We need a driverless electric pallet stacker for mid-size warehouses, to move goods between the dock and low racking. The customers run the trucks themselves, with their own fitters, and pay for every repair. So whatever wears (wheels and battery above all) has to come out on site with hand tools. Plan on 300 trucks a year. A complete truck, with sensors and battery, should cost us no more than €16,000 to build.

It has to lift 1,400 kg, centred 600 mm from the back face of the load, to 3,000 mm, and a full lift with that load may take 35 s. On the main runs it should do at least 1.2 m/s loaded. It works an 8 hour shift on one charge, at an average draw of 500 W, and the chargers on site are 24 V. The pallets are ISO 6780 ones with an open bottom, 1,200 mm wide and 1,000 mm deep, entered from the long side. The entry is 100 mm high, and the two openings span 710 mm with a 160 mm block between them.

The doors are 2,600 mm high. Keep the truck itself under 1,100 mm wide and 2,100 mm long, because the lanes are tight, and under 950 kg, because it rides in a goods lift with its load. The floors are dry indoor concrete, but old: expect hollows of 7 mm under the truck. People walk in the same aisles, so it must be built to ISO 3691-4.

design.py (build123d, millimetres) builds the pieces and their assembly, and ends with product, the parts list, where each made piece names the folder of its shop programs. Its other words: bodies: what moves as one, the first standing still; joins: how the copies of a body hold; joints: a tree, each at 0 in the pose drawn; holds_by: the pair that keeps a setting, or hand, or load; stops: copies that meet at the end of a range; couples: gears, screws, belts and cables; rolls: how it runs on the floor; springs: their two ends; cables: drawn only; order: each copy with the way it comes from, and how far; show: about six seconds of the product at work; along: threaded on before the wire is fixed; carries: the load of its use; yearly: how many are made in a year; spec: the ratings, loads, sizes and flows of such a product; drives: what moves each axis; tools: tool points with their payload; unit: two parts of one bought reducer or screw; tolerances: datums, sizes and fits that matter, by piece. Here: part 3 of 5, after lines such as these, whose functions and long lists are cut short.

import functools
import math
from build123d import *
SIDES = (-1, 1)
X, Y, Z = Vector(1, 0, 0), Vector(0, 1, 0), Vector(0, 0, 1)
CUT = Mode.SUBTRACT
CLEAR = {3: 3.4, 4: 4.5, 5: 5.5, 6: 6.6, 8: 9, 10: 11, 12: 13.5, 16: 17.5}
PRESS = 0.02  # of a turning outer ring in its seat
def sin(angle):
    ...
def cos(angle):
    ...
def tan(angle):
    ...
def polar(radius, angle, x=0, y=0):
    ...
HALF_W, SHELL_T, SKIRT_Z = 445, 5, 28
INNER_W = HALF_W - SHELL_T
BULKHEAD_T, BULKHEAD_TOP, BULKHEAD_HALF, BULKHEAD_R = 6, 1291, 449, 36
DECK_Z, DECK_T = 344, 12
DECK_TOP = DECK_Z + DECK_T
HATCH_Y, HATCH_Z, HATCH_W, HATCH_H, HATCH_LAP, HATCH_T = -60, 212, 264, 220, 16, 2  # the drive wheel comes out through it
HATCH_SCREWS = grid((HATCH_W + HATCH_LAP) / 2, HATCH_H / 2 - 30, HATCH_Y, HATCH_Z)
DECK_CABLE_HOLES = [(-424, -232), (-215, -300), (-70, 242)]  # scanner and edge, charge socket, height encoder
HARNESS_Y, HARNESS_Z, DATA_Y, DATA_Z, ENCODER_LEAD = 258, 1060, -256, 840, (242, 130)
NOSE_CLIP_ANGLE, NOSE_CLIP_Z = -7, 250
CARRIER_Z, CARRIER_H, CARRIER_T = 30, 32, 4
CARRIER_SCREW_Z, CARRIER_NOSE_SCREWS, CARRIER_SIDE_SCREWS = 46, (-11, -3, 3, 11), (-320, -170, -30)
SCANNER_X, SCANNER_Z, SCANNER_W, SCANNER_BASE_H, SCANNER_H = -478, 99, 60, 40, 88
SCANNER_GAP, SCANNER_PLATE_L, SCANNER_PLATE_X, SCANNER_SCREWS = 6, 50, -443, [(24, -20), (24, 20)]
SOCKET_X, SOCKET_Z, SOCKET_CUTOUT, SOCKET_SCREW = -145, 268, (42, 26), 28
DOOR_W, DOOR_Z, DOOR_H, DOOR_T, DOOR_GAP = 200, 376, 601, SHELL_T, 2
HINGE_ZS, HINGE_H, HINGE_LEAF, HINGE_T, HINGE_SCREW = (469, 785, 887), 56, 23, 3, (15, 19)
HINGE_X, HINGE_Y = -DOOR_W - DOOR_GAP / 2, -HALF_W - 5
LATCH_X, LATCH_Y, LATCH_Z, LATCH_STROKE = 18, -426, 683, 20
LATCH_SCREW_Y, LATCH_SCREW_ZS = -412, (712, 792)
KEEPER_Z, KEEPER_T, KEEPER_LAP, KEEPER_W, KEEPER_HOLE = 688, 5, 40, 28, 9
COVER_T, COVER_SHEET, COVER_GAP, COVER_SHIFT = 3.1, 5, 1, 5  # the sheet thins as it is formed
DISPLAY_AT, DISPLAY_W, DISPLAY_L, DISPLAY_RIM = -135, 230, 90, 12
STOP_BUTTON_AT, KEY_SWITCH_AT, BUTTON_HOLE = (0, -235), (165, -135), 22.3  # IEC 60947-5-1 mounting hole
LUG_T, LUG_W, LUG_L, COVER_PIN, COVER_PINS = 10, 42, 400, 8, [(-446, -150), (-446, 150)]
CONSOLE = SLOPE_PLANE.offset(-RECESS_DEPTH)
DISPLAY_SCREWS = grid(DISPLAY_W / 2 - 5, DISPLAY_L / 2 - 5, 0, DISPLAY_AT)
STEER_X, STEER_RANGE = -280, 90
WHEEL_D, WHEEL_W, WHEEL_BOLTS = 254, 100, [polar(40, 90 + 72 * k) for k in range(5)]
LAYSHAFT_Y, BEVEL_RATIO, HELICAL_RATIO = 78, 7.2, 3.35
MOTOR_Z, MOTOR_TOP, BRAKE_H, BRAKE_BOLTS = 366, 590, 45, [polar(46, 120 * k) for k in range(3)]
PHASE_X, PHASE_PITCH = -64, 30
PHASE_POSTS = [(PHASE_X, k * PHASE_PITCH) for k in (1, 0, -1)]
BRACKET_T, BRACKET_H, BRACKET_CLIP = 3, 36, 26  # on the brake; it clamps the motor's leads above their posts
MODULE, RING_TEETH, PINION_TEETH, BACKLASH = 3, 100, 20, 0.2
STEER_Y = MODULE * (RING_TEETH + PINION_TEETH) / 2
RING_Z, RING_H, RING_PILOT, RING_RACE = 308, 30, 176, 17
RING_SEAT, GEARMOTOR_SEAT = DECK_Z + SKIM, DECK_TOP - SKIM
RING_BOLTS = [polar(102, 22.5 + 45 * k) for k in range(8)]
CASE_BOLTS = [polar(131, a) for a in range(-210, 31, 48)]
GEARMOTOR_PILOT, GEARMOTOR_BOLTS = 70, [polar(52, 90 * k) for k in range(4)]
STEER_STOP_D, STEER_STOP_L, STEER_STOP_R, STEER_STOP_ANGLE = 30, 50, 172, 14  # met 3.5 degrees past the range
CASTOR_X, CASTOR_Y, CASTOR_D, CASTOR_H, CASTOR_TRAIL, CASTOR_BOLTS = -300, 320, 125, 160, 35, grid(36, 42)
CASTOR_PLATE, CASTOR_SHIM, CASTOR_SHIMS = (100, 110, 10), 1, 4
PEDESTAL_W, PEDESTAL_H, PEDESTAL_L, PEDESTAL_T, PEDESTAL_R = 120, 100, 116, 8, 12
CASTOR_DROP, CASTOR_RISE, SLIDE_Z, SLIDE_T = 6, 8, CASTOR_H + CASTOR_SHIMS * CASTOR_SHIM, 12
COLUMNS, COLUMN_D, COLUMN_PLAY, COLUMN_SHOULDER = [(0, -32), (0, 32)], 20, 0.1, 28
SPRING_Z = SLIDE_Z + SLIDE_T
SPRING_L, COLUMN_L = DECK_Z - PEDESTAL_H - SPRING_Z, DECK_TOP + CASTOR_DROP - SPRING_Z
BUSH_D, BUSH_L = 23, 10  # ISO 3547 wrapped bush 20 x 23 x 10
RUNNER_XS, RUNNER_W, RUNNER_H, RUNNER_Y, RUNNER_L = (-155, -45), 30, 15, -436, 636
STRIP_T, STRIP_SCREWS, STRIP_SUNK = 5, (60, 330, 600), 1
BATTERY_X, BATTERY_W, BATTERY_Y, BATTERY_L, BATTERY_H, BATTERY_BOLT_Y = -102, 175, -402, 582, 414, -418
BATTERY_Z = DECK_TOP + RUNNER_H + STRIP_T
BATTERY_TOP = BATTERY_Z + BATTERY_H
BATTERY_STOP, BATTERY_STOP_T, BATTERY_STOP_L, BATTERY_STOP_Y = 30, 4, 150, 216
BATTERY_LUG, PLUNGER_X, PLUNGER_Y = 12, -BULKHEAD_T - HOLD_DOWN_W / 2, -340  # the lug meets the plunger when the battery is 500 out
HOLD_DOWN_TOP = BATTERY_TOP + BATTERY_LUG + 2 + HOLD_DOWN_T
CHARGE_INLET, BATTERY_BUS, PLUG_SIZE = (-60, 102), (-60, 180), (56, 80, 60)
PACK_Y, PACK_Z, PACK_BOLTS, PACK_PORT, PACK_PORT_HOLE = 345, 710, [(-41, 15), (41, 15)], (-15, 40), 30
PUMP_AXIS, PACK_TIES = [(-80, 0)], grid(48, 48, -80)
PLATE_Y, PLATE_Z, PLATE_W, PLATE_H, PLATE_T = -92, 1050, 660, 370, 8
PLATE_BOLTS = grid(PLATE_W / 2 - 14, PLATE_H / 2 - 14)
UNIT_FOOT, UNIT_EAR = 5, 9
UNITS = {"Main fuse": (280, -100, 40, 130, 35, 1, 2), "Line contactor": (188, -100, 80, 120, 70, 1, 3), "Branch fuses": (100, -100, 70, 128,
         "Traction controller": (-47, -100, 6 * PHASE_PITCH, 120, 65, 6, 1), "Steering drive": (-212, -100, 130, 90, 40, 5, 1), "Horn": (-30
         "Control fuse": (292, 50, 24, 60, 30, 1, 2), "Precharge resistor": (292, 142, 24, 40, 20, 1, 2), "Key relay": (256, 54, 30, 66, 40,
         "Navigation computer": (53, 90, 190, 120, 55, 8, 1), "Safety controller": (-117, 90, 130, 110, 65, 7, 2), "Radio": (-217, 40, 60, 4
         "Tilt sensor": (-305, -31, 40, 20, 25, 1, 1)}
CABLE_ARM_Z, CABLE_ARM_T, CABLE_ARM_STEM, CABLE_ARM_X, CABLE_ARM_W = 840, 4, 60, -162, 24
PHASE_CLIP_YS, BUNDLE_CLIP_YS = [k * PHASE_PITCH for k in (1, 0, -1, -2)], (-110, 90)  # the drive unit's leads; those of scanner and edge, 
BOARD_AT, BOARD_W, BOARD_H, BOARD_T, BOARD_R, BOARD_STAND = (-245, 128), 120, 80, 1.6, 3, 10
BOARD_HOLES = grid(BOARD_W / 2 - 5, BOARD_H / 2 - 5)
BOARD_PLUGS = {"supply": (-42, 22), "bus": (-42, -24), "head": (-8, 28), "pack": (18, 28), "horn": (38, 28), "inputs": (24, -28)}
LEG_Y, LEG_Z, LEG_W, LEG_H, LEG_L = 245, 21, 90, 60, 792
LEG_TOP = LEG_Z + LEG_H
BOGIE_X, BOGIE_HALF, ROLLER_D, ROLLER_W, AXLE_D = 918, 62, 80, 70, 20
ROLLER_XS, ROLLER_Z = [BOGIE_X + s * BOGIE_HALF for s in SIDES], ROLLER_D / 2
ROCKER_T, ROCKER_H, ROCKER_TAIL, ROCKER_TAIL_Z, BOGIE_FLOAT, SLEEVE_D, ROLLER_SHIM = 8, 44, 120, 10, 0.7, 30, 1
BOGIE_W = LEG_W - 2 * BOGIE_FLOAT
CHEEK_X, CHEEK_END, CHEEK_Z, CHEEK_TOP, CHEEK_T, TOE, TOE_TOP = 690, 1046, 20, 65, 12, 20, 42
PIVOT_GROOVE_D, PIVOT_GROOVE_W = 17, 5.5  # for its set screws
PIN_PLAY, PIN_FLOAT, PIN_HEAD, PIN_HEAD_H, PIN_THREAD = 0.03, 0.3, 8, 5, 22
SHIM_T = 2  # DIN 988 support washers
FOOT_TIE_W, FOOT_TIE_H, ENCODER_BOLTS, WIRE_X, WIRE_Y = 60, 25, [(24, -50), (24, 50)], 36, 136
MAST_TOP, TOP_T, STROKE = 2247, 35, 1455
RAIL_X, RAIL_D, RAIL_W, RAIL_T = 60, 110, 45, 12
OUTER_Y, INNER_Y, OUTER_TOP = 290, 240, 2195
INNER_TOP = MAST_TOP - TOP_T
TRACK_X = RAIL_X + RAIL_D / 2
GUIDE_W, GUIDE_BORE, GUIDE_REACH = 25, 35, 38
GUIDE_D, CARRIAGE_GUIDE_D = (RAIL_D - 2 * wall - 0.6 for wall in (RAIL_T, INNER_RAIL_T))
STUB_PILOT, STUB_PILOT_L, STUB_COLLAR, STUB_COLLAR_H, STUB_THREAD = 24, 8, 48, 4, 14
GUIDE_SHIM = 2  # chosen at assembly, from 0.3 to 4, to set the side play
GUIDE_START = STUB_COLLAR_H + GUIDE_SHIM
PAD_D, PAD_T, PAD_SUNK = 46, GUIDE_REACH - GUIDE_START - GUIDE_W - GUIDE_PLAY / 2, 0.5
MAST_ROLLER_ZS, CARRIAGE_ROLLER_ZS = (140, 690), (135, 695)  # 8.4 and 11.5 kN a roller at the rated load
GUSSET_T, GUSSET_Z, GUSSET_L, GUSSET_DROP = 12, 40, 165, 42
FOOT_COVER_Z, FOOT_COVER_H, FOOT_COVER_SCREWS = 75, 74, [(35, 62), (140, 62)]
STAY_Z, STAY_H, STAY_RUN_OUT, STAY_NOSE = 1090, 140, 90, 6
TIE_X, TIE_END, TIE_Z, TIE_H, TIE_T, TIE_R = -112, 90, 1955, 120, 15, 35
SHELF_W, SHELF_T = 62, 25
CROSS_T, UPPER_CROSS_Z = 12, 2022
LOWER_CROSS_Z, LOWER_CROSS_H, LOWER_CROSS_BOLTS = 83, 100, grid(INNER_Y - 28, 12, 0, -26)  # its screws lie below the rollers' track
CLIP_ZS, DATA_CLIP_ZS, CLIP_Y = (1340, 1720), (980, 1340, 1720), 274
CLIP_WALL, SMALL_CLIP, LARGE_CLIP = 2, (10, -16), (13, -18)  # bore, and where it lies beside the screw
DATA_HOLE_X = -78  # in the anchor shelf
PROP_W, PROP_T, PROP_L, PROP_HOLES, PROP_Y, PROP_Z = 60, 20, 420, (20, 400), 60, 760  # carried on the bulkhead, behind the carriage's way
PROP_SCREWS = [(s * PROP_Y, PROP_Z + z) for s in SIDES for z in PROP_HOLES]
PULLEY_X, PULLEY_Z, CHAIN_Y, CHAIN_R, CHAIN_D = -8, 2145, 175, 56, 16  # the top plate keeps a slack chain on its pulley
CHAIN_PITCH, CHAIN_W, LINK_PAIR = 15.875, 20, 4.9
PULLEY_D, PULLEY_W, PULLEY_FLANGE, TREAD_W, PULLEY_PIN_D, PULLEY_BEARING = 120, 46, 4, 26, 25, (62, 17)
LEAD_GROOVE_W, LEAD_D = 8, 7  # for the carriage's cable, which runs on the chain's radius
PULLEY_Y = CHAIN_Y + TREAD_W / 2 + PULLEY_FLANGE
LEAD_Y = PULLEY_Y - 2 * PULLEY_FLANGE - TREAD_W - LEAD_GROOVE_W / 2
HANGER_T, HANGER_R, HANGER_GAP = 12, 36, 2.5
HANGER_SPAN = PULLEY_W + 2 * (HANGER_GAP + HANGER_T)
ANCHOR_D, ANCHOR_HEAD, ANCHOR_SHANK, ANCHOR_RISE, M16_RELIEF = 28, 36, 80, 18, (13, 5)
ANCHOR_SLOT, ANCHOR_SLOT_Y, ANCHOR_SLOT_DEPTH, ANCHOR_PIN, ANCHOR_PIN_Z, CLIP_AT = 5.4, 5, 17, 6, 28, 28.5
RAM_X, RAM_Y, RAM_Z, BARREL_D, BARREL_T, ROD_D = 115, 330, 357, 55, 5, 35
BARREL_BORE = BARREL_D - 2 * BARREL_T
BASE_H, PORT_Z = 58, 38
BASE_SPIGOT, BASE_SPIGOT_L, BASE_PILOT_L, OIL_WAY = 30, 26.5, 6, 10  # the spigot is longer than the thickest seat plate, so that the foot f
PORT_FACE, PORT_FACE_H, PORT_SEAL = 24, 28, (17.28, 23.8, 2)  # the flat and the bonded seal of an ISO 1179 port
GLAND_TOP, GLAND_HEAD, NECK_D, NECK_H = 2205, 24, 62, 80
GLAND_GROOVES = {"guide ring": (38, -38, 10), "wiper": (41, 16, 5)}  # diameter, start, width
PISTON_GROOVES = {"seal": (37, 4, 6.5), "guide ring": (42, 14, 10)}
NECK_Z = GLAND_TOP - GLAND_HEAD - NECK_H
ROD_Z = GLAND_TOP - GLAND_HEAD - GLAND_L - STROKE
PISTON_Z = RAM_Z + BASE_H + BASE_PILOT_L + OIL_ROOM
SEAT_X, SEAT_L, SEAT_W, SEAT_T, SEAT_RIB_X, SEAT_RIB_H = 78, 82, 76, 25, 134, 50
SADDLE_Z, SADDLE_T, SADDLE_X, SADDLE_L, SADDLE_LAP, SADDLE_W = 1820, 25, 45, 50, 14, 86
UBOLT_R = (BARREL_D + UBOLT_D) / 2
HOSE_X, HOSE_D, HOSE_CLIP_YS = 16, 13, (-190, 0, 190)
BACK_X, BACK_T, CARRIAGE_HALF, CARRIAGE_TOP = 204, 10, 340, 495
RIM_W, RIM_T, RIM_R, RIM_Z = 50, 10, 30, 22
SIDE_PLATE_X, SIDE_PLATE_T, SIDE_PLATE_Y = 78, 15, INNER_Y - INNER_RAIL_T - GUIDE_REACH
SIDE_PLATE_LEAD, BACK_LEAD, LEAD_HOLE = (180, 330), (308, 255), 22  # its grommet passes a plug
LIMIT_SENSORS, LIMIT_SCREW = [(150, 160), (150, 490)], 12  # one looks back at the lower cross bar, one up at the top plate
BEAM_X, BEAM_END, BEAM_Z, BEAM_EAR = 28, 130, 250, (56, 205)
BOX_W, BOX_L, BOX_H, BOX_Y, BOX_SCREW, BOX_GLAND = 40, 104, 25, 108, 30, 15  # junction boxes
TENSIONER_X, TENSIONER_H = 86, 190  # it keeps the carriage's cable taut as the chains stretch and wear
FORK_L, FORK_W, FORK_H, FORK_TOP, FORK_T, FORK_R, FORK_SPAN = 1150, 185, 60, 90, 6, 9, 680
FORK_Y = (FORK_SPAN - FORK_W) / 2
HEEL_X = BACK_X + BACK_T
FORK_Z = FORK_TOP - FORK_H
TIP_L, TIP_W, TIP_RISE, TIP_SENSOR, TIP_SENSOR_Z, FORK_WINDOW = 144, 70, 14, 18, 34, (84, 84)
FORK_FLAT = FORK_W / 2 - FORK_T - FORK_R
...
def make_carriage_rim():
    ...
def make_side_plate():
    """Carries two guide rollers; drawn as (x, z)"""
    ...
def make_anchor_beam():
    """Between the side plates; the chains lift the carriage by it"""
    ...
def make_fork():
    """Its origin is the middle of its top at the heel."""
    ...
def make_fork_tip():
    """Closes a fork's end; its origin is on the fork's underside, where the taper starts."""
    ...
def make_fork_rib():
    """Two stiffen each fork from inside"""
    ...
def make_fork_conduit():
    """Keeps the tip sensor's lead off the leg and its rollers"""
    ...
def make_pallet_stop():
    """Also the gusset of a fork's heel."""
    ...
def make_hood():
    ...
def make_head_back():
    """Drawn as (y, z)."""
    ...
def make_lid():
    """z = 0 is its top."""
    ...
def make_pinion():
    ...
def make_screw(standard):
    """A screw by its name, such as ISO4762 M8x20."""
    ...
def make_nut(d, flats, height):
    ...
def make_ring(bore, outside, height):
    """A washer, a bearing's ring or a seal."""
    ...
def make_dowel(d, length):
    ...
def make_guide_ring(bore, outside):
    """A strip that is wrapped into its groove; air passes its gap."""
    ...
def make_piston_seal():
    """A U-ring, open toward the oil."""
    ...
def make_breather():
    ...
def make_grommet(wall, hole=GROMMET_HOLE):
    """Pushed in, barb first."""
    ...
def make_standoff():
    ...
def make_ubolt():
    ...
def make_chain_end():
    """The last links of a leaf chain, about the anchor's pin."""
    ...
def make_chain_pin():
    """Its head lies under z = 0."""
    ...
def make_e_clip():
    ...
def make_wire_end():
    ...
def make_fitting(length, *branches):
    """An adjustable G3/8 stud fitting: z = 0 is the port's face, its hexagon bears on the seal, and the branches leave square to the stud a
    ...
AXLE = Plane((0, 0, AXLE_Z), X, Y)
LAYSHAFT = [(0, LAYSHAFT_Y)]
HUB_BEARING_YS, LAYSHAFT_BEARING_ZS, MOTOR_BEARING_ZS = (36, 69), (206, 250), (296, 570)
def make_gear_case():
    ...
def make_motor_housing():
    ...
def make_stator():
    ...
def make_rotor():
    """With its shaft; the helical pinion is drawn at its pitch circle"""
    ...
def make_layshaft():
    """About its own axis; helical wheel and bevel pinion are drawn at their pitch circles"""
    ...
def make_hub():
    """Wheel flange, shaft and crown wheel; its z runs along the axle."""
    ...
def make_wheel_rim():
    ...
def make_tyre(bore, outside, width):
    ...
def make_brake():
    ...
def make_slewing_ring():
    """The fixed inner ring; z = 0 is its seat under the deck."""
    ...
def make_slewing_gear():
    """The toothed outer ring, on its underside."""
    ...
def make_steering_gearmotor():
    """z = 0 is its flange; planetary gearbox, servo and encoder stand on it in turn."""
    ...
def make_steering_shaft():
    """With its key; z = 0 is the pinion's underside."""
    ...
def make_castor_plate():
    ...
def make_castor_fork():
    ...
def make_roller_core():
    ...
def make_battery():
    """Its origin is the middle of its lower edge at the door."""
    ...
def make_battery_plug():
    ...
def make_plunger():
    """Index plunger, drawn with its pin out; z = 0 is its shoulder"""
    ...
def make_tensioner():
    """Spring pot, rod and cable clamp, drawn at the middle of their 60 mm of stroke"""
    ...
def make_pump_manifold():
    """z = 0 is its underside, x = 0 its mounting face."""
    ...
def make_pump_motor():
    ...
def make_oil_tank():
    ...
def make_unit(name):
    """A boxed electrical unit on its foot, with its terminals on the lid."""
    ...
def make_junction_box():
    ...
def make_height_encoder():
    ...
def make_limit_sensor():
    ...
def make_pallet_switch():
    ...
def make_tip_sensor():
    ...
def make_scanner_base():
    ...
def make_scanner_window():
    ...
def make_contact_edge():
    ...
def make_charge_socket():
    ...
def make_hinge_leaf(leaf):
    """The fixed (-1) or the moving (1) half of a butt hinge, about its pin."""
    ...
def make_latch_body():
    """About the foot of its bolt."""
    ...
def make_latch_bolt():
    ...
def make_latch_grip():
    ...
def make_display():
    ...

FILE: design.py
def make_button(head, height):
    """A 22 mm panel switch with a round head."""
    with BuildPart() as part:
        rod(head, height - 14, height)
        fillet(part.edges().sort_by(Axis.Z)[-1], 6)
        rod(29, 0, 6)
        rod(22, -16, height - 14)
        rod(20, -45, -16)
    return part.part


LAMP_AXIS = Plane((LAMP_X, 0, 0), Y, (-cos(LAMP_TILT), 0, -sin(LAMP_TILT)))
LAMP_BOSS, STIRRUP_T = LAMP_D / 2 + 1, 3
LAMP_PIVOTS = [at(LAMP_X, s * LAMP_BOSS, 0, s * Y) for s in SIDES]


def make_spotlight():
    """Its housing, about the middle of the stirrup's back."""
    with BuildPart() as part:
        rod(LAMP_D, -22, 28, plane=LAMP_AXIS)
        fillet(part.edges().sort_by(Axis.Z)[-1], 12)
        rod(LAMP_D - 8, 24, 28, plane=LAMP_AXIS, mode=CUT)
        rod(LAMP_D - 4, 24, 26, plane=LAMP_AXIS, mode=CUT)  # the bezel holds the lens by its rim
        rod(16, -LAMP_BOSS, LAMP_BOSS, [(LAMP_X, 0)], Plane.XZ)
        holes(6, LAMP_PIVOTS, 10)
    return part.part


def make_stirrup():
    """Two screws clamp the spotlight in it at its tilt."""
    with BuildPart() as part:
        block(-STIRRUP_T, 0, -LAMP_EAR - 8, LAMP_EAR + 8, -11, 11)
        for s in SIDES:
            block(LAMP_X - 10, 0, s * LAMP_BOSS, s * (LAMP_BOSS + STIRRUP_T), -11, 11)
        rod(CLEAR[5], -STIRRUP_T, 0, [(s * LAMP_EAR, 0) for s in SIDES], Plane.YZ, CUT)
        holes(CLEAR[6], along(LAMP_PIVOTS, STIRRUP_T), STIRRUP_T)
    return part.part


def make_lens():
    with BuildPart() as part:
        rod(LAMP_D - 8, 24, 38, plane=LAMP_AXIS)
        fillet(part.edges().filter_by(GeomType.CIRCLE).sort_by(Axis.Z)[0], 9)
        rod(LAMP_D - 4, 24, 26, plane=LAMP_AXIS)
    return part.part


def make_status_lamp():
    with BuildPart() as part:
        with BuildSketch():
            RectangleRounded(STATUS_SLOT[0] + 14, STATUS_SLOT[1] + 14, 8)
        extrude(amount=-10)
        with BuildSketch():
            RectangleRounded(STATUS_SLOT[0] - 1, STATUS_SLOT[1] - 1, 8)
        extrude(amount=HOOD_T + 1)
    return part.part


def make_lidar():
    with BuildPart() as part:
        rod(66, 0, 52)
        fillet(part.edges().sort_by(Axis.Z)[-1], 22)
        rod(76, 0, 20)
        rod(4, 0, 9, LIDAR_BOLTS, mode=CUT)
    return part.part


def make_camera():
    """It hangs by its bracket from z = 0 and looks down ahead."""
    drop = HEAD_H - LID_T - CAMERA_Z
    with BuildPart() as part:
        block(-8, 8, -CAMERA_BOLT - 8, CAMERA_BOLT + 8, -10, 0)
        block(-3, 3, -15, 15, 6 - drop, -10)
        with Locations(Pos(0, 0, -drop) * Rot(0, -CAMERA_TILT, 0)):
            Box(26, 90, 25)
        rod(4, -9, 0, [(0, s * CAMERA_BOLT) for s in SIDES], mode=CUT)
    return part.part


def make_clip(clip):
    """A P-clip about its screw; the cable runs along y."""
    bore, offset = clip
    with BuildPart() as part:
        block(offset, 6, -6, 6, 0, CLIP_WALL)
        rod(bore + 2 * CLIP_WALL, -6, 6, [(offset, clip_rise(clip))], Plane.XZ)
        rod(bore + 0.4, -6, 6, [(offset, clip_rise(clip))], Plane.XZ, CUT)
        rod(CLEAR[5], 0, CLIP_WALL, mode=CUT)
    return part.part


# ---------------------------------------------------------------- Places
def upright(x, inner_y, z, thickness):
    """A pair of plates drawn as (x, z), whose inner faces lie inner_y from the middle."""
    return [at(x, -inner_y, z, -Y), at(x, inner_y + thickness, z, -Y)]


def outward(x, y, z, thickness=0):
    """A pair of level plates whose own +y points outward."""
    return [at(x, -y, z + thickness, -Z), at(x, y, z)]


def along(places, *distances):
    return [place * Pos(0, 0, distance) for place in places for distance in distances]


def under(places, distance=0):
    """Turned over, at a distance along their z."""
    return [place * Pos(0, 0, distance) * Rot(180, 0, 0) for place in places]


def spread(place, spots, z=0):
    return [place * Pos(x, y, z) for x, y in spots]


def copies(shape, places):
    return [place * shape for place in places]


STEERING = Pos(STEER_X, 0, 0)
HUB = STEERING * Location(AXLE)
GEARMOTOR = Pos(STEER_X, STEER_Y, GEARMOTOR_SEAT)
PINION = Pos(STEER_X, STEER_Y, RING_Z) * Rot(0, 0, 180 / PINION_TEETH)
CASTORS = [Pos(CASTOR_X, s * CASTOR_Y, 0) for s in SIDES]
CASTOR_WHEELS = [place * at(CASTOR_TRAIL, 0, CASTOR_D / 2, Y) for place in CASTORS]
COLUMN_FEET = [foot for place in CASTORS for foot in spread(place, COLUMNS, SPRING_Z)]
BOGIES = [at(BOGIE_X, s * LEG_Y, ROLLER_Z, -Y) for s in SIDES]
ROLLERS = [at(x, s * LEG_Y, ROLLER_Z, -s * Y) for s in SIDES for x in ROLLER_XS]
ROLLER_BEARINGS = along(ROLLERS, -ROLLER_W / 2, ROLLER_W / 2 - 14)
BUSHES = along(COLUMN_FEET, SPRING_L, SPRING_L + PEDESTAL_H - BUSH_L) + along(BOGIES, -BOGIE_W / 2, BOGIE_W / 2 - BUSH_L)
OUTER_RAILS, INNER_RAILS = ([Pos(TRACK_X, s * y, LEG_TOP) * Rot(0, 0, 90 + 90 * s) for s in SIDES] for y in (OUTER_Y, INNER_Y))
STUBS = [at(TRACK_X, s * y, z, s * Y) for y, zs in ((INNER_Y, MAST_ROLLER_ZS), (SIDE_PLATE_Y, CARRIAGE_ROLLER_ZS)) for s in SIDES for z in zs]
GUIDES, PADS = along(STUBS, GUIDE_START), along(STUBS, GUIDE_START + GUIDE_W)
PULLEYS = [at(PULLEY_X, s * PULLEY_Y, PULLEY_Z, -s * Y) for s in SIDES]
PULLEY_BEARINGS = along(PULLEYS, 0, PULLEY_W - PULLEY_BEARING[1])
PULLEY_PINS = under(PULLEYS, PULLEY_W + HANGER_GAP + HANGER_T)
PIN_ENDS = along(COLUMN_FEET, COLUMN_L) + along(PULLEY_PINS, HANGER_SPAN + PIN_FLOAT) + under([PINION])
ANCHOR_SEATS = [Pos(PULLEY_X + way * CHAIN_R, s * CHAIN_Y, z + SHELF_T) for way, z in ((-1, TIE_Z), (1, BEAM_Z)) for s in SIDES]
ANCHORS = along(ANCHOR_SEATS, ANCHOR_RISE)
ANCHOR_PINS = [place * at(0, -ANCHOR_D / 2, ANCHOR_PIN_Z, Y) for place in ANCHORS]
RAMS = [Pos(RAM_X, s * RAM_Y, 0) for s in SIDES]
GLANDS, PISTONS = along(RAMS, GLAND_TOP - GLAND_HEAD), along(RAMS, PISTON_Z)
UBOLTS = along(RAMS, SADDLE_Z + SADDLE_T / 2)
UBOLT_SEATS = [place * at(SADDLE_X - RAM_X, s * UBOLT_R, 0, -X) for place in UBOLTS for s in SIDES]
RAM_FEET = under(RAMS, RAM_Z - BASE_SPIGOT_L)
PORTS = [place * at(-PORT_FACE, 0, RAM_Z + PORT_Z, -X) for place in RAMS]
PORT_REACH = RAM_X - PORT_FACE - HOSE_X
PACK = Pos(-BULKHEAD_T, PACK_Y, PACK_Z)
PUMP_PORT = PACK * at(0, *PACK_PORT, X)
PLATE = at(-BULKHEAD_T, PLATE_Y, PLATE_Z, -X, -Y)
UNIT = {name: PLATE * Pos(across, up, PLATE_T) for name, (across, up, *_) in UNITS.items()}
BOARD = PLATE * Pos(*BOARD_AT, PLATE_T + BOARD_STAND)
BATTERY = Pos(BATTERY_X, BATTERY_Y, BATTERY_Z)
BATTERY_PLUG = BATTERY * Pos(27, 52, BATTERY_H)
STRIPS = [Pos(x, RUNNER_Y, BATTERY_Z - STRIP_T) for x in RUNNER_XS]
BRAKE_TOP = STEERING * Pos(0, 0, MOTOR_TOP + BRAKE_H)
ENCODER = Pos(0, WIRE_Y, LEG_TOP)
HEAD = Pos(TIE_X, 0, TIE_Z)
LID = HEAD * Pos(0, 0, HEAD_H)
LAMPS = [HEAD * Pos(-HEAD_BACK_T, s * LAMP_Y, LAMP_Z) for s in SIDES]
BOXES = [Pos(PULLEY_X - CHAIN_R, BOX_Y, TIE_Z + SHELF_T), Pos(PULLEY_X + CHAIN_R, BOX_Y, BEAM_Z + SHELF_T)]
TIPS = [at(HEEL_X + FORK_L, s * FORK_Y, FORK_Z + TIP_SENSOR_Z, X) for s in SIDES]
LIMITS = [at(x, SIDE_PLATE_Y - SIDE_PLATE_T, z, -Y) for x, z in LIMIT_SENSORS]
LOWER_CROSS = at(RAIL_X - CROSS_T, 0, LOWER_CROSS_Z + LOWER_CROSS_H / 2, X)
CROSS_SEATS = under(spread(LOWER_CROSS, LOWER_CROSS_BOLTS))
HINGES = [Pos(HINGE_X, HINGE_Y, z) for z in HINGE_ZS]
LATCH = Pos(LATCH_X, LATCH_Y, LATCH_Z)
SCANNER = Pos(SCANNER_X, 0, SCANNER_Z)
SOCKET = at(SOCKET_X, -HALF_W, SOCKET_Z, -Y)
BUTTONS = spread(Location(CONSOLE), [STOP_BUTTON_AT, KEY_SWITCH_AT])
# P-clips. Small: harness up the mast, cable arm, cable bracket. Large: leads up the door side's rail, cable arm, cross hose, skirt
SMALL_CLIPS = [*[at(RAIL_X, CLIP_Y, z, -X) for z in CLIP_ZS], *[at(CABLE_ARM_X, y + SMALL_CLIP[1], CABLE_ARM_Z, Z, -Y) for y in PHASE_CLIP_YS],
               *[BRAKE_TOP * at(PHASE_X + clip_rise(SMALL_CLIP), y + SMALL_CLIP[1], BRACKET_CLIP, -X, -Y) for _, y in PHASE_POSTS]]
LARGE_CLIPS = [*[at(RAIL_X, -CLIP_Y, z, -X, -Y) for z in DATA_CLIP_ZS], *[at(CABLE_ARM_X, y + LARGE_CLIP[1], CABLE_ARM_Z, Z, -Y) for y in BUNDLE_CLIP_YS],
               *[at(0, y, RAM_Z + PORT_Z + LARGE_CLIP[1], X, -Z) for y in HOSE_CLIP_YS], on_nose(NOSE_CLIP_ANGLE, -SHELL_T - 0.06, NOSE_CLIP_Z) * Rot(180, 0, 0) * Rot(0, 0, -90)]

# name: standard, and where each stands. Thread lock goes on the screws so named, and on those of wheel, castors, columns, pivots, pads and rods.
SCREWS = {
    "Slewing ring screw": ("ISO4762 M12x30", spread(STEERING, RING_BOLTS, DECK_TOP)),
    "Gear case screw": ("ISO4762 M10x35", under(spread(STEERING, CASE_BOLTS, RING_Z - 16))),
    "Wheel bolt": ("ISO4762 M12x30", under(spread(HUB, WHEEL_BOLTS, -5))),
    "Brake screw": ("ISO4762 M5x60", spread(BRAKE_TOP, BRAKE_BOLTS[:1]) + spread(BRAKE_TOP, BRAKE_BOLTS[1:], BRACKET_T)),
    "Gearmotor screw": ("ISO4762 M6x20", spread(GEARMOTOR, GEARMOTOR_BOLTS, 10)),
    "Castor screw": ("ISO4762 M8x20", under([p for place in CASTORS for p in spread(place, CASTOR_BOLTS, CASTOR_H - 6)])),
    "Column screw": ("ISO10642 M10x25", under(COLUMN_FEET, 0.5 - SLIDE_T)),
    "Pivot set screw": ("ISO4026 M5x16", [Pos(BOGIE_X, s * LEG_Y + t * (LEG_W + CHEEK_T) / 2, ROLLER_Z + PIVOT_GROOVE_D / 2 + 16) for s in SIDES for t in SIDES]),
    "End screw with thread lock": ("ISO4017 M10x20", along(PIN_ENDS, 2.5)),

    "Pad screw": ("ISO10642 M6x16", along(PADS, PAD_T - PAD_SUNK)),
    "Cross bar screw": ("ISO4762 M10x25", along(CROSS_SEATS, 2)),
    "Rod screw": ("ISO10642 M12x55", along(RAMS, MAST_TOP)),
    "Cylinder foot screw": ("ISO4017 M12x25", along(RAM_FEET, 3)),
    "Pack screw with thread lock": ("ISO4762 M10x25", [PACK * at(BULKHEAD_T, y, z, X) for y, z in PACK_BOLTS]),
    "Pack tie screw": ("ISO4762 M6x80", spread(PACK, PACK_TIES, 68)),
    "Battery screw": ("ISO4762 M8x20", [Pos(x, BATTERY_BOLT_Y, BATTERY_Z + 5) for x in RUNNER_XS]),
    "Strip screw": ("ISO10642 M4x12", [place * Pos(0, y, STRIP_T - STRIP_SUNK) for place in STRIPS for y in STRIP_SCREWS]),
    "Hatch screw": ("ISO7380 M5x8", [at(HATCH_T, y, z, X) for y, z in HATCH_SCREWS]),
    "Prop screw": ("ISO10642 M5x25", [at(PROP_T - 0.5, y, z, X) for y, z in PROP_SCREWS]),
    "Plate screw": ("ISO4762 M6x14", spread(PLATE, PLATE_BOLTS, PLATE_T)),
    "Unit screw": ("ISO4762 M5x12", spread(PLATE, [spot for name in UNITS for spot in unit_screws(name)], PLATE_T + UNIT_FOOT)),
    "Board screw": ("ISO4762 M3x6", spread(BOARD, BOARD_HOLES, BOARD_T)),
    "Encoder screw": ("ISO4762 M5x12", spread(ENCODER, ENCODER_BOLTS, 4)),
    "Box screw": ("ISO4762 M4x30", [place * Pos(0, s * BOX_SCREW, BOX_H) for place in BOXES for s in SIDES]),
    "Sensor screw": ("ISO4762 M4x20", [place * Pos(0, s * LIMIT_SCREW, 12) for place in LIMITS for s in SIDES]),
    "Switch screw": ("ISO7380 M5x35", [at(HEEL_X + SWITCH_X + x, s * (STOP_Y + STOP_T + SWITCH_SIZE[2]), FORK_TOP + SWITCH_Z + z, s * Y) for s in SIDES for x, z in SWITCH_SCREWS]),
    "Foot cover screw": ("ISO7380 M6x16", [at(x, s * (OUTER_Y + GUSSET_T + SHELL_T), FOOT_COVER_Z + z, s * Y) for s in SIDES for x, z in FOOT_COVER_SCREWS]),
    "Clip screw": ("ISO7380 M5x8", along(SMALL_CLIPS + LARGE_CLIPS, CLIP_WALL)),
    "Head screw": ("ISO4762 M8x20", [HEAD * at(-HEAD_BACK_T, y, z, -X) for y, z in HEAD_BOLTS]),
    "Lamp screw": ("ISO4762 M5x10", [place * at(-STIRRUP_T, s * LAMP_EAR, 0, -X) for place in LAMPS for s in SIDES]),
    "Lamp pivot screw": ("ISO7380 M6x10", along([place * pivot for place in LAMPS for pivot in LAMP_PIVOTS], STIRRUP_T)),
    "Lid screw": ("ISO7380 M4x6", [HEAD * at(LID_SCREW[0], s * HEAD_HALF, LID_SCREW[1], s * Y) for s in SIDES]),
    "Lidar screw": ("ISO4762 M4x10", under(spread(LID * Pos(LIDAR_X, 0), LIDAR_BOLTS, -LID_T))),
    "Camera screw": ("ISO4762 M4x10", [LID * Pos(CAMERA_X, s * CAMERA_BOLT) for s in SIDES]),
    "Scanner screw": ("ISO4762 M5x12", under(spread(SCANNER, SCANNER_SCREWS, -SHELL_T))),
    "Carrier screw": ("ISO10642 M4x8", carrier_screws(CARRIER_T, CARRIER_SIDE_SCREWS)),
    "Socket screw": ("ISO7380 M4x8", spread(SOCKET, [(s * SOCKET_SCREW, 0) for s in SIDES], 4)),
    "Hinge screw": ("ISO10642 M4x8", [at(x, -HALF_W - HINGE_T, z, -Y) for leaf in SIDES for x, z in hinge_screws(leaf)]),
    "Latch screw": ("ISO7380 M4x8", [at(3, LATCH_SCREW_Y, z, X) for z in LATCH_SCREW_ZS]),
    "Display screw": ("ISO7380 M4x8", under(spread(Location(CONSOLE), DISPLAY_SCREWS, -COVER_T))),
    "Cover screw": ("ISO7380 M6x12", cover_screws(3)),
}


def screws(name):
    standard, places = SCREWS[name]
    return copies(make_screw(standard), places)


if __name__ == "__main__":
    assembly = Compound(children=[
        at(-BULKHEAD_T, 0, 0, X) * make_bulkhead(),  # Bulkhead-1
        at(0, 0, 0, X) * make_hatch(),  # Hatch-1
        *screws("Hatch screw"),  # Hatch screw
        Pos(0, 0, DECK_Z) * make_deck(),  # Deck-1
        Location() * make_skirt(),  # Skirt-1
        at(0, -INNER_W, 0, -Y) * make_door_panel(),  # Door panel-1
        at(0, HALF_W, 0, -Y) * make_side_panel(),  # Side panel-1
        *copies(make_pedestal(), [place * at(0, 0, DECK_Z - PEDESTAL_H / 2, -Y) for place in CASTORS]),  # Castor pedestal
        *copies(make_steering_stop(), spread(STEERING, [polar(STEER_STOP_R, 90 + s * (STEER_RANGE - STEER_STOP_ANGLE)) for s in SIDES], DECK_Z - STEER_STOP_L)),  # Steering stop
        *copies(make_runner(), [at(x, RUNNER_Y, DECK_TOP + RUNNER_H / 2, Y, -X) for x in RUNNER_XS]),  # Battery runner
        at(BATTERY_X - BATTERY_STOP_L / 2, BATTERY_STOP_Y, DECK_TOP + BATTERY_STOP, X, -Y) * make_battery_stop(),  # Battery stop-1
        at(PLUNGER_X, RUNNER_Y + RUNNER_L, HOLD_DOWN_TOP, -Y, -X) * make_hold_down(),  # Battery rail-1
        Pos(0, 0, CABLE_ARM_Z - CABLE_ARM_T) * make_cable_arm(),  # Cable arm-1
        LEDGE_PLACE * make_ledge(),  # Cover ledge-1
        *copies(make_scanner_plate(), along([SCANNER], -SHELL_T, SCANNER_H + SCANNER_GAP)),  # Scanner plate
        *copies(make_leg(), [at(0, s * LEG_Y, LEG_Z + LEG_H / 2, X) for s in SIDES]),  # Leg
        *copies(make_leg_toe(), [place * Pos(t * (BOGIE_X - LEG_L - TOE / 2), TOE_TOP - TOE / 2 - ROLLER_Z, -LEG_W / 2) for place in BOGIES for t in SIDES]),  # Leg toe
        *copies(make_roller_cheek(), [Pos(0, s * LEG_Y) * place for s in SIDES for place in upright(0, LEG_W / 2, 0, CHEEK_T)]),  # Roller cheek
        at(FOOT_TIE_W / 2, LEG_W / 2 - LEG_Y, LEG_TOP - FOOT_TIE_H / 2, Y, -X) * make_foot_tie(),  # Foot tie-1
        OUTER_RAILS[0] * make_outer_rail(),  # Outer rail-1
        OUTER_RAILS[1] * make_harness_rail(),  # Outer harness rail-1
        *copies(make_gusset(), upright(0, OUTER_Y, 0, GUSSET_T)),  # Mast gusset
        *copies(make_foot_cover(), upright(0, OUTER_Y + GUSSET_T, FOOT_COVER_Z, SHELL_T)),  # Foot cover
        *copies(make_stay(), upright(0, OUTER_Y - CROSS_T, STAY_Z, CROSS_T)),  # Mast stay
        HEAD * make_upper_tie(),  # Upper tie-1
        HEAD * Pos(TIE_T, 0) * make_anchor_shelf(),  # Anchor shelf-1
        *copies(make_ram_seat(), outward(RAM_X, RAM_Y, RAM_Z - SEAT_T, SEAT_T)),  # Cylinder seat
        *copies(make_seat_rib(), [at(SEAT_RIB_X + (s < 0) * GUSSET_T, s * (OUTER_Y + GUSSET_T), RAM_Z - SEAT_T, s * X, s * Y) for s in SIDES]),  # Seat rib
        *copies(make_saddle(), outward(RAM_X, RAM_Y, SADDLE_Z + SADDLE_T / 2)),  # Cylinder saddle
        *copies(make_mast_prop(), [at(PROP_T / 2, s * PROP_Y, PROP_Z, Z, -Y) for s in SIDES]),  # Mast prop
        *screws("Prop screw"),  # Prop screw
        # load rollers and castors
        *copies(make_roller_core(), ROLLERS),  # Load roller core
        *copies(make_tyre(58, ROLLER_D, ROLLER_W), ROLLERS),  # Load roller tyre
        *copies(make_ring(20, 28.6, 14), ROLLER_BEARINGS),  # Roller bearing inner
        *copies(make_ring(28.7, 47, 14), ROLLER_BEARINGS),  # Roller bearing outer
        *copies(make_ring(20.1, 28, ROLLER_SHIM), along(ROLLERS, -ROLLER_W / 2 - ROLLER_SHIM, ROLLER_W / 2)),  # Roller shim
        *copies(make_axle_pin(), along(ROLLERS, -BOGIE_W / 2)),  # Axle pin
        *copies(make_rocker(), along(BOGIES, -BOGIE_W / 2, BOGIE_W / 2 - ROCKER_T)),  # Bogie rocker
        *copies(make_bogie_sleeve(), along(BOGIES, -BOGIE_W / 2)),  # Bogie sleeve
        *copies(make_pivot_pin(), along(BOGIES, -LEG_W / 2 - CHEEK_T)),  # Bogie pivot pin
        *screws("Pivot set screw"),  # Pivot set screw
        *copies(make_ring(20.02, BUSH_D + PRESS, BUSH_L), BUSHES),  # Plain bush
        *copies(make_castor_slide(), along(CASTORS, SLIDE_Z)),  # Castor slide
        *copies(make_castor_column(), COLUMN_FEET),  # Castor column
        *copies(make_castor_spring(), COLUMN_FEET),  # Castor spring
        *screws("Column screw"),  # Column screw
        *copies(make_ring(10.5, 30, 2.5), PIN_ENDS),  # End washer
        *screws("End screw with thread lock"),  # End screw with thread lock
        *copies(make_castor_shim(), along(CASTORS, *[CASTOR_H + k * CASTOR_SHIM for k in range(CASTOR_SHIMS)])),  # Castor shim
        *copies(make_castor_plate(), CASTORS),  # Castor plate
        *copies(make_castor_fork(), CASTORS),  # Castor fork
        *copies(make_tyre(15.1, CASTOR_D, 45.8), CASTOR_WHEELS),  # Castor wheel
        *screws("Castor screw"),  # Castor screw
        # drive and steering
        STEERING * make_gear_case(),  # Gear case-1
        STEERING * make_motor_housing(),  # Traction motor housing-1
        STEERING * make_stator(),  # Traction stator-1
        STEERING * make_rotor(),  # Traction rotor-1
        STEERING * Pos(0, LAYSHAFT_Y) * make_layshaft(),  # Layshaft-1
        HUB * make_hub(),  # Wheel hub-1
        *copies(make_ring(20, 47, 14), along([STEERING], *MOTOR_BEARING_ZS)),  # Motor bearing
        *copies(make_ring(17, 40, 12), along(spread(STEERING, LAYSHAFT), *LAYSHAFT_BEARING_ZS)),  # Layshaft bearing
        *copies(make_ring(40, 68, 15), along([HUB], *HUB_BEARING_YS)),  # Hub taper roller bearing
        HUB * Pos(0, 0, 27) * make_ring(37.8, 68, 7),  # Hub seal-1
        STEERING * Pos(0, 0, MOTOR_TOP) * make_brake(),  # Traction brake-1
        BRAKE_TOP * make_cable_bracket(),  # Cable bracket-1
        HUB * make_wheel_rim(),  # Drive wheel rim-1
        HUB * make_tyre(204, WHEEL_D, WHEEL_W),  # Drive tyre-1
        STEERING * Pos(0, 0, RING_SEAT) * make_slewing_ring(),  # Slewing bearing inner ring-1
        STEERING * Pos(0, 0, RING_Z) * make_slewing_gear(),  # Slewing gear-1
        GEARMOTOR * make_steering_gearmotor(),  # Steering servo-1
        PINION * make_steering_shaft(),  # Steering shaft-1
        PINION * make_pinion(),  # Steering pinion-1
        *screws("Brake screw"),  # Brake screw
        *screws("Wheel bolt"),  # Wheel bolt
        *screws("Gear case screw"),  # Gear case screw
        *screws("Slewing ring screw"),  # Slewing ring screw
        *screws("Gearmotor screw"),  # Gearmotor screw
        # inner mast
        *copies(make_inner_rail(), INNER_RAILS),  # Inner rail
        Pos(0, 0, INNER_TOP) * make_top_plate(),  # Top plate-1
        at(RAIL_X, 0, (INNER_TOP + UPPER_CROSS_Z) / 2, X) * make_upper_cross_bar(),  # Upper cross bar-1
        LOWER_CROSS * make_lower_cross_bar(),  # Lower cross bar-1
        *copies(make_ring(10.5, 20, 2), CROSS_SEATS),  # Cross bar washer
        *screws("Cross bar screw"),  # Cross bar screw
        *copies(make_hanger(), [place for y in (PULLEY_Y + HANGER_GAP, PULLEY_Y + HANGER_GAP + HANGER_T - HANGER_SPAN) for place in upright(PULLEY_X, y, PULLEY_Z, HANGER_T)]),  # Pulley hanger
        *copies(make_pulley(), PULLEYS),  # Chain pulley
        *copies(make_ring(PULLEY_PIN_D, 37, PULLEY_BEARING[1]), PULLEY_BEARINGS),  # Pulley bearing inner
        *copies(make_ring(37.1, *PULLEY_BEARING), PULLEY_BEARINGS),  # Pulley bearing outer
        *copies(make_ring(PULLEY_PIN_D + 0.1, 35, SHIM_T), along(PULLEYS, -SHIM_T, PULLEY_W)),  # Pulley shim
        *copies(make_pulley_pin(), PULLEY_PINS),  # Pulley pin
        *copies(make_stub(), STUBS),  # Roller stub
        *copies(make_ring(GUIDE_BORE + 0.1, 45, GUIDE_SHIM), along(STUBS, STUB_COLLAR_H)),  # Guide shim
        *copies(make_ring(GUIDE_BORE, 52, GUIDE_W), GUIDES[:4]),  # Guide bearing inner
        *copies(make_ring(52.1, GUIDE_D, GUIDE_W), GUIDES[:4]),  # Guide roller
        *copies(make_ring(GUIDE_BORE, 52, GUIDE_W), GUIDES[4:]),  # Carriage bearing inner
        *copies(make_ring(52.1, CARRIAGE_GUIDE_D, GUIDE_W), GUIDES[4:]),  # Carriage roller
        *copies(make_thrust_pad(), PADS),  # Thrust pad
        *screws("Pad screw"),  # Pad screw
        # chain anchors
        *copies(make_anchor(), ANCHORS),  # Chain anchor
        *copies(make_chain_end(), along(ANCHORS, ANCHOR_PIN_Z)),  # Chain end
        *copies(make_chain_pin(), ANCHOR_PINS),  # Anchor pin
        *copies(make_e_clip(), along(ANCHOR_PINS, CLIP_AT)),  # Anchor clip
        *copies(make_nut(16, 24, 8), ANCHOR_SEATS + under(ANCHOR_SEATS, -SHELF_T - 14.8)),  # Anchor lock nut
        *copies(make_nut(16, 24, 14.8), under(ANCHOR_SEATS, -SHELF_T)),  # Anchor nut
        # cylinders and power pack
        *copies(make_ram_base(), along(RAMS, RAM_Z)),  # Cylinder base
        *copies(make_barrel(), along(RAMS, RAM_Z + BASE_H)),  # Cylinder barrel
        *copies(make_ram_neck(), along(RAMS, NECK_Z)),  # Cylinder neck
        *copies(make_ring(13, 37, 3), RAM_FEET),  # Cylinder foot washer
        *screws("Cylinder foot screw"),  # Cylinder foot screw
        *copies(make_gland(), GLANDS),  # Gland
        *copies(make_guide_ring(ROD_D + 0.08, GLAND_GROOVES["guide ring"][0]), along(GLANDS, GLAND_GROOVES["guide ring"][1])),  # Rod guide ring
        *copies(make_ring(ROD_D - 0.6, GLAND_GROOVES["wiper"][0], 4.7), along(GLANDS, GLAND_GROOVES["wiper"][1])),  # Wiper
        *copies(make_breather(), [place * VENT_PORT for place in GLANDS]),  # Breather
        *copies(make_piston_rod(), along(RAMS, ROD_Z)),  # Piston rod
        *copies(make_piston(), PISTONS),  # Piston
        *copies(make_piston_seal(), along(PISTONS, PISTON_GROOVES["seal"][1])),  # Piston seal
        *copies(make_guide_ring(PISTON_GROOVES["guide ring"][0], BARREL_BORE - 0.08), along(PISTONS, PISTON_GROOVES["guide ring"][1])),  # Piston guide ring
        *screws("Rod screw"),  # Rod screw
        *copies(make_ubolt(), UBOLTS),  # U-bolt
        *copies(make_ring(8.4, 16, 1.6), UBOLT_SEATS),  # U-bolt washer
        *copies(make_nut(8, 13, 6.8), along(UBOLT_SEATS, 1.6)),  # U-bolt nut
        PORTS[0] * make_fitting(PORT_REACH, X),  # Cylinder elbow-1
        PORTS[1] * make_fitting(PORT_REACH, -X, -Y),  # Cylinder tee-1
        PUMP_PORT * make_fitting(HOSE_X + BULKHEAD_T, -Y),  # Pump elbow-1
        *copies(make_ring(*PORT_SEAL), [*PORTS, PUMP_PORT]),  # Port seal
        PACK * make_pump_manifold(),  # Pump manifold-1
        PACK * make_pump_motor(),  # Pump motor-1
        PACK * make_oil_tank(),  # Oil tank-1
        *screws("Pack tie screw"),  # Pack tie screw
        *screws("Pack screw with thread lock"),  # Pack screw with thread lock
        # carriage
        at(BACK_X, 0, 0, X) * make_carriage_back(),  # Carriage back-1
        at(BACK_X + RIM_W, 0, CARRIAGE_TOP, -X) * make_carriage_rim(),  # Carriage rim-1
        *copies(make_side_plate(), upright(0, SIDE_PLATE_Y - SIDE_PLATE_T, 0, SIDE_PLATE_T)),  # Carriage side plate
        Pos(0, 0, BEAM_Z) * make_anchor_beam(),  # Anchor beam-1
        *copies(make_fork(), [Pos(HEEL_X, s * FORK_Y, FORK_TOP) for s in SIDES]),  # Fork
        *copies(make_fork_tip(), [Pos(HEEL_X + FORK_L - TIP_L, s * FORK_Y, FORK_Z) for s in SIDES]),  # Fork tip
        *copies(make_fork_rib(), [Pos(0, s * FORK_Y) * place for s in SIDES for place in upright(HEEL_X, FORK_FLAT - RIB_T, FORK_TOP - FORK_T, RIB_T)]),  # Fork rib
        *copies(make_fork_conduit(), [at(HEEL_X + CONDUIT_START, s * CONDUIT_Y, CONDUIT_Z, X) for s in SIDES]),  # Fork conduit
        *copies(make_pallet_stop(), [place for y in (STOP_Y, INNER_STOP_Y) for place in upright(HEEL_X, y, FORK_TOP, STOP_T)]),  # Pallet stop
        *copies(make_pallet_switch(), upright(HEEL_X + SWITCH_X, STOP_Y + STOP_T, FORK_TOP + SWITCH_Z, SWITCH_SIZE[2])),  # Pallet switch
        *copies(make_tip_sensor(), TIPS),  # Fork tip sensor
        *copies(make_nut(TIP_SENSOR, 24, 4), under(TIPS, -FORK_T)),  # Sensor lock nut
        *copies(make_limit_sensor(), LIMITS),  # Limit sensor
        *copies(make_junction_box(), BOXES),  # Junction box
        at(WIRE_X, WIRE_Y, BEAM_Z, -Z) * make_wire_end(),  # Draw wire end-1
        Pos(TENSIONER_X, LEAD_Y, BEAM_Z + SHELF_T) * make_tensioner(),  # Cable tensioner-1
        *copies(make_grommet(SIDE_PLATE_T, LEAD_HOLE), [at(SIDE_PLATE_LEAD[0], s * (SIDE_PLATE_Y - SIDE_PLATE_T), SIDE_PLATE_LEAD[1], s * Y) for s in SIDES]),  # Side plate grommet
        *copies(make_grommet(BACK_T, LEAD_HOLE), [at(HEEL_X, s * BACK_LEAD[0], BACK_LEAD[1], -X) for s in SIDES]),  # Back grommet
        *screws("Switch screw"),  # Switch screw
        *screws("Sensor screw"),  # Sensor screw
        *screws("Box screw"),  # Box screw
        # supply and control
        BATTERY * make_battery(),  # Battery-1
        BATTERY_PLUG * make_battery_plug(),  # Battery plug-1
        *copies(make_slide_strip(), STRIPS),  # Battery slide strip
        *screws("Strip screw"),  # Strip screw
        Pos(PLUNGER_X, PLUNGER_Y, HOLD_DOWN_TOP) * make_plunger(),  # Battery plunger-1
        PLATE * make_electrical_plate(),  # Electrical plate-1
        UNIT["Main fuse"] * make_unit("Main fuse"),  # Main fuse-1
        UNIT["Line contactor"] * make_unit("Line contactor"),  # Line contactor-1
        UNIT["Traction controller"] * make_unit("Traction controller"),  # Traction controller-1
        UNIT["Branch fuses"] * make_unit("Branch fuses"),  # Branch fuses-1
        UNIT["Steering drive"] * make_unit("Steering drive"),  # Steering drive-1
        UNIT["Horn"] * make_unit("Horn"),  # Horn-1
        UNIT["Control fuse"] * make_unit("Control fuse"),  # Control fuse-1
        UNIT["Precharge resistor"] * make_unit("Precharge resistor"),  # Precharge resistor-1
        UNIT["Key relay"] * make_unit("Key relay"),  # Key relay-1
        UNIT["Converter"] * make_unit("Converter"),  # Converter-1
        UNIT["Navigation computer"] * make_unit("Navigation computer"),  # Navigation computer-1
        UNIT["Safety controller"] * make_unit("Safety controller"),  # Safety controller-1
        UNIT["Radio"] * make_unit("Radio"),  # Radio-1
        UNIT["Harness socket"] * make_unit("Harness socket"),  # Harness socket-1
        UNIT["Tilt sensor"] * make_unit("Tilt sensor"),  # Tilt sensor-1
        BOARD * make_io_board(),  # IO board-1
        *copies(make_standoff(), spread(BOARD, BOARD_HOLES, -BOARD_STAND)),  # Board standoff
        ENCODER * make_height_encoder(),  # Height encoder-1

        SCANNER * make_scanner_base(),  # Safety scanner-1
        SCANNER * make_scanner_window(),  # Scanner window-1
        SOCKET * make_charge_socket(),  # Charge socket-1
        *copies(make_ring(9, 19, 18), spread(SOCKET, [(s * 10.5, 0) for s in SIDES], -14)),  # Charge contact
        Location() * make_edge_carrier(),  # Edge carrier-1
        Location() * make_contact_edge(),  # Contact edge-1
        *copies(make_grommet(DECK_T), spread(Pos(0, 0, DECK_Z), DECK_CABLE_HOLES)),  # Deck grommet
        *copies(make_grommet(BULKHEAD_T), [*[at(-BULKHEAD_T, *spot, X) for spot in ((HARNESS_Y, HARNESS_Z), (DATA_Y, DATA_Z), ENCODER_LEAD)], HEAD * at(-HEAD_BACK_T, 0, HEAD_LEAD_Z, X)]),  # Wall grommet
        Pos(DATA_HOLE_X, DATA_Y, TIE_Z) * make_grommet(SHELF_T, LEAD_HOLE),  # Shelf grommet-1
        *copies(make_clip(SMALL_CLIP), SMALL_CLIPS),  # Harness clip
        *copies(make_clip(LARGE_CLIP), LARGE_CLIPS),  # Large clip
        *screws("Battery screw"),  # Battery screw
        *screws("Plate screw"),  # Plate screw
        *screws("Unit screw"),  # Unit screw
        *screws("Board screw"),  # Board screw
        *screws("Encoder screw"),  # Encoder screw
        *screws("Scanner screw"),  # Scanner screw
        *screws("Socket screw"),  # Socket screw
        *screws("Carrier screw"),  # Carrier screw
        *screws("Clip screw"),  # Clip screw
        *screws("Foot cover screw"),  # Foot cover screw
        # head
        HEAD * make_hood(),  # Hood-1
        HEAD * at(-HEAD_BACK_T, 0, 0, X) * make_head_back(),  # Head back-1
        LID * make_lid(),  # Head lid-1
        LID * Pos(*LIDAR_LEAD, -LID_T) * make_grommet(LID_T, LEAD_HOLE),  # Lid grommet-1
        *copies(make_spotlight(), LAMPS),  # Spotlight
        *copies(make_stirrup(), LAMPS),  # Spotlight stirrup
        LAMPS[0] * make_lens(),  # Red lens-1
        LAMPS[1] * make_lens(),  # Blue lens-1
        HEAD * at(HOOD_T - HEAD_L, 0, STATUS_Z, -X) * make_status_lamp(),  # Status lamp-1
        LID * Pos(LIDAR_X, 0) * make_lidar(),  # Navigation lidar-1
        LID * Pos(CAMERA_X, 0, -LID_T) * make_camera(),  # Depth camera-1
        *screws("Head screw"),  # Head screw
        *screws("Lamp screw"),  # Lamp screw
        *screws("Lamp pivot screw"),  # Lamp pivot screw
        *screws("Lid screw"),  # Lid screw
        *screws("Lidar screw"),  # Lidar screw
        *screws("Camera screw"),  # Camera screw
        # door and cover
        at(0, DOOR_T - HALF_W, 0, -Y) * make_door(),  # Door-1
        Pos(LATCH_X, LATCH_Y, KEEPER_Z) * make_keeper(),  # Latch keeper-1
        *copies(make_hinge_leaf(-1), HINGES),  # Hinge fixed leaf
        *copies(make_hinge_leaf(1), HINGES),  # Hinge door leaf
        LATCH * make_latch_body(),  # Latch body-1
        LATCH * make_latch_bolt(),  # Latch bolt-1
        LATCH * make_latch_grip(),  # Latch grip-1
        Location() * make_cover(),  # Cover-1
        Pos(0, 0, DECK_TOP) * make_cover_lug(),  # Cover lug-1
        *copies(make_dowel(COVER_PIN, 24), spread(Pos(0, 0, DECK_Z), COVER_PINS)),  # Cover pin
        Location(CONSOLE) * Pos(0, DISPLAY_AT) * make_display(),  # Display-1
        BUTTONS[0] * make_button(40, 32),  # Stop button-1
        BUTTONS[1] * make_button(28, 40),  # Key switch-1
        *copies(make_nut(22, 27, 5), under(BUTTONS, -COVER_T)),  # Button nut
        *copies(make_ring(6.4, 17, 3), cover_screws(0)),  # Cover washer
        *screws("Hinge screw"),  # Hinge screw
        *screws("Latch screw"),  # Latch screw
        *screws("Display screw"),  # Display screw
        *screws("Cover screw"),  # Cover screw
    ])


# ---------------------------------------------------------------- Cables
def run(body, d, *corners):
    """Points and directions of a cable on one body, along straights between corners, with bends of over three diameters."""
    corners = [Vector(corner) for corner in corners]
    ways = [(b - a).normalized() for a, b in zip(corners, corners[1:])]
    points = [(corners[0], ways[0])]
    for corner, before, after in zip(corners[1:], ways, ways[1:]):
        reach = 3.3 * d * tan(before.get_angle(after) / 2)
        points += [(corner - before * reach, before), (corner + after * reach, after)]
    return [[body, [round(v, 2) for v in point], [round(v, 3) for v in way]] for point, way in points + [(corners[-1], ways[-1])]]


def cable(d, finish, *corners, body="frame"):
    return {"d": d, "finish": finish, "through": run(body, d, *corners)}


def terminal(name, k):
    return (UNIT[name] * Pos(*unit_terminals(name)[k], UNITS[name][4] + 10)).position


def plug(name):
    return (BOARD * Pos(*BOARD_PLUGS[name], BOARD_T)).position


def ahead(point, x):
    """The point in front of a terminal at which its cable turns."""
    return Vector(x, point.Y, point.Z)


def lead(d, finish, start, x, *corners):
    return cable(d, finish, start, ahead(start, x), *corners)


def link(d, finish, start, end, x):
    return lead(d, finish, start, x, ahead(end, x), end)


def steering_loop(d, finish, start, x, clip_y, end, *corners):
    """From a terminal down to its clip on the cable arm, then in a slack bow to a point that turns with the drive unit."""
    held = run("frame", d, start, ahead(start, x), *corners, (x, clip_y, PHASE_Z), (CABLE_ARM_X - CABLE_ARM_W / 2, clip_y, PHASE_Z))
    return {"d": d, "finish": finish, "through": held + run("steering", d, (STEER_X + end[0], end[1], MOTOR_TOP + BRAKE_H + BRACKET_H), (STEER_X + end[0], *end[1:]))}


def clipped(clip, place, beside=0, reach=25):
    """Two points that lead a cable through a P-clip, along the clip's y."""
    return [(place * Pos(clip[1] + beside, s * reach, clip_rise(clip))).position for s in SIDES]


def over_pulley(d, finish, y, radius, fixed_z, carriage_z):
    """From the outer mast up over a pulley and down to the carriage."""
    arc = [["inner mast", [PULLEY_X + radius * cos(a), y, PULLEY_Z + radius * sin(a)], [sin(a), 0, -cos(a)]] for a in range(180, -1, -45)]
    return {"d": d, "finish": finish, "through": [["frame", [PULLEY_X - radius, y, fixed_z], [0, 0, 1]], *arc, ["carriage", [PULLEY_X + radius, y, carriage_z], [0, 0, -1]]]}


def from_console(spot, depth, end, x, y):
    """It hangs in a loop of 600 mm, so that the cover is drawn off before the plug is pulled."""
    start, inside = (CONSOLE.from_local_coords((*spot, -depth - more)) for more in (0, 22))
    return cable(5, GREY_LEAD, start, inside, (x - 45, y, 1010), (x - 45, y, 760), (x, y, 760), (x, y, 1050), ahead(end, -184), end)


def in_head(dy, dz):
    """Where a cable has passed the head's grommet."""
    return TIE_X - 30, dy, HEAD_Z + dz


def to_lamp(y, dy, dz, *corners):
    """From the mast's junction box."""
    x = PULLEY_X - CHAIN_R
    return cable(5, BLACK_LEAD, (x, y, MAST_BOX_TOP), (x, y, HEAD_Z - 140 + y), (x + 2 * dy, dy, HEAD_Z + dz), in_head(dy, dz), *corners)


def to_head(start, s, *corners):
    """From the computer up the door side's rail, under the upper tie and into the head."""
    y, x = DATA_Y + 3 * s, RAIL_X - clip_rise(LARGE_CLIP)
    return lead(6, BLACK_LEAD, start, -195, (-195, y, 1060), (-195, y, DATA_Z), (x, y, DATA_Z), (x, y, TIE_Z - 55), (15, y, TIE_Z - 22), (-30, y, TIE_Z - 26), (DATA_HOLE_X, y, TIE_Z - 26),
                (DATA_HOLE_X, y, TIE_Z + 50), (-88, y + 50, HEAD_Z - 20 - 4 * s), (-88, -60, HEAD_Z - 20 - 4 * s), (-84 + 4 * s, 3.2 * s, HEAD_Z - 4), in_head(3.2 * s, -4), *corners)


RED_LEAD, BLACK_LEAD, GREY_LEAD, ORANGE_LEAD = "red rubber", "black rubber", "grey rubber", "orange rubber"
MAST_BOX_TOP, CARRIAGE_BOX_TOP = (place.position.Z + BOX_H for place in BOXES)
CHAIN_END = SHELF_T + ANCHOR_RISE + ANCHOR_PIN_Z + 2 * CHAIN_PITCH + CHAIN_D / 2 - 0.5
PLUG_X, PLUG_Z, HOSE_Z = BATTERY_PLUG.position.X - PLUG_SIZE[0] / 2, BATTERY_TOP + 18, RAM_Z + PORT_Z
HARNESS_X, PHASE_Z = RAIL_X - clip_rise(SMALL_CLIP), CABLE_ARM_Z + clip_rise(SMALL_CLIP)
SERVO_TOP, BOX_FRONT, LEAD_X = GEARMOTOR_SEAT + 265, PULLEY_X + CHAIN_R + BOX_W / 2, SIDE_PLATE_LEAD[0]
HEAD_Z, CLAMP_Z = TIE_Z + HEAD_LEAD_Z, BEAM_Z + SHELF_T + TENSIONER_H
SCANNER_HOLE, CHARGE_HOLE, ENCODER_HOLE = DECK_CABLE_HOLES
INLET, BUS_SOCKET = ((BATTERY * Pos(*spot, BATTERY_H + 12)).position for spot in (CHARGE_INLET, BATTERY_BUS))
SENSOR_CLIP, SERVO_CLIP, NOSE_CLIP = LARGE_CLIPS[3], LARGE_CLIPS[4], LARGE_CLIPS[-1]
FUSE, CONTACTOR, BRANCH, TRACTION, STEER, HORN, CONTROL_FUSE, PRECHARGE, KEY_RELAY, CONVERTER, COMPUTER, SAFETY, RADIO, HARNESS, TILT = (
    [terminal(name, k) for k in range(len(unit_terminals(name)))] for name in UNITS)
CARRIAGE_LEAD = over_pulley(LEAD_D, BLACK_LEAD, LEAD_Y, CHAIN_R, MAST_BOX_TOP + BOX_GLAND, CLAMP_Z)
CARRIAGE_LEAD["through"] += run("carriage", LEAD_D, *[(PULLEY_X + CHAIN_R, y, z) for y, z in (  # below the tensioner's clamp it lies in a slack loop
    (LEAD_Y, CLAMP_Z - 20), (LEAD_Y, CLAMP_Z - 50), (LEAD_Y - 90, CLAMP_Z - 50), (LEAD_Y - 90, CLAMP_Z - 110), (LEAD_Y, CLAMP_Z - 110), (LEAD_Y, CARRIAGE_BOX_TOP + BOX_GLAND))])
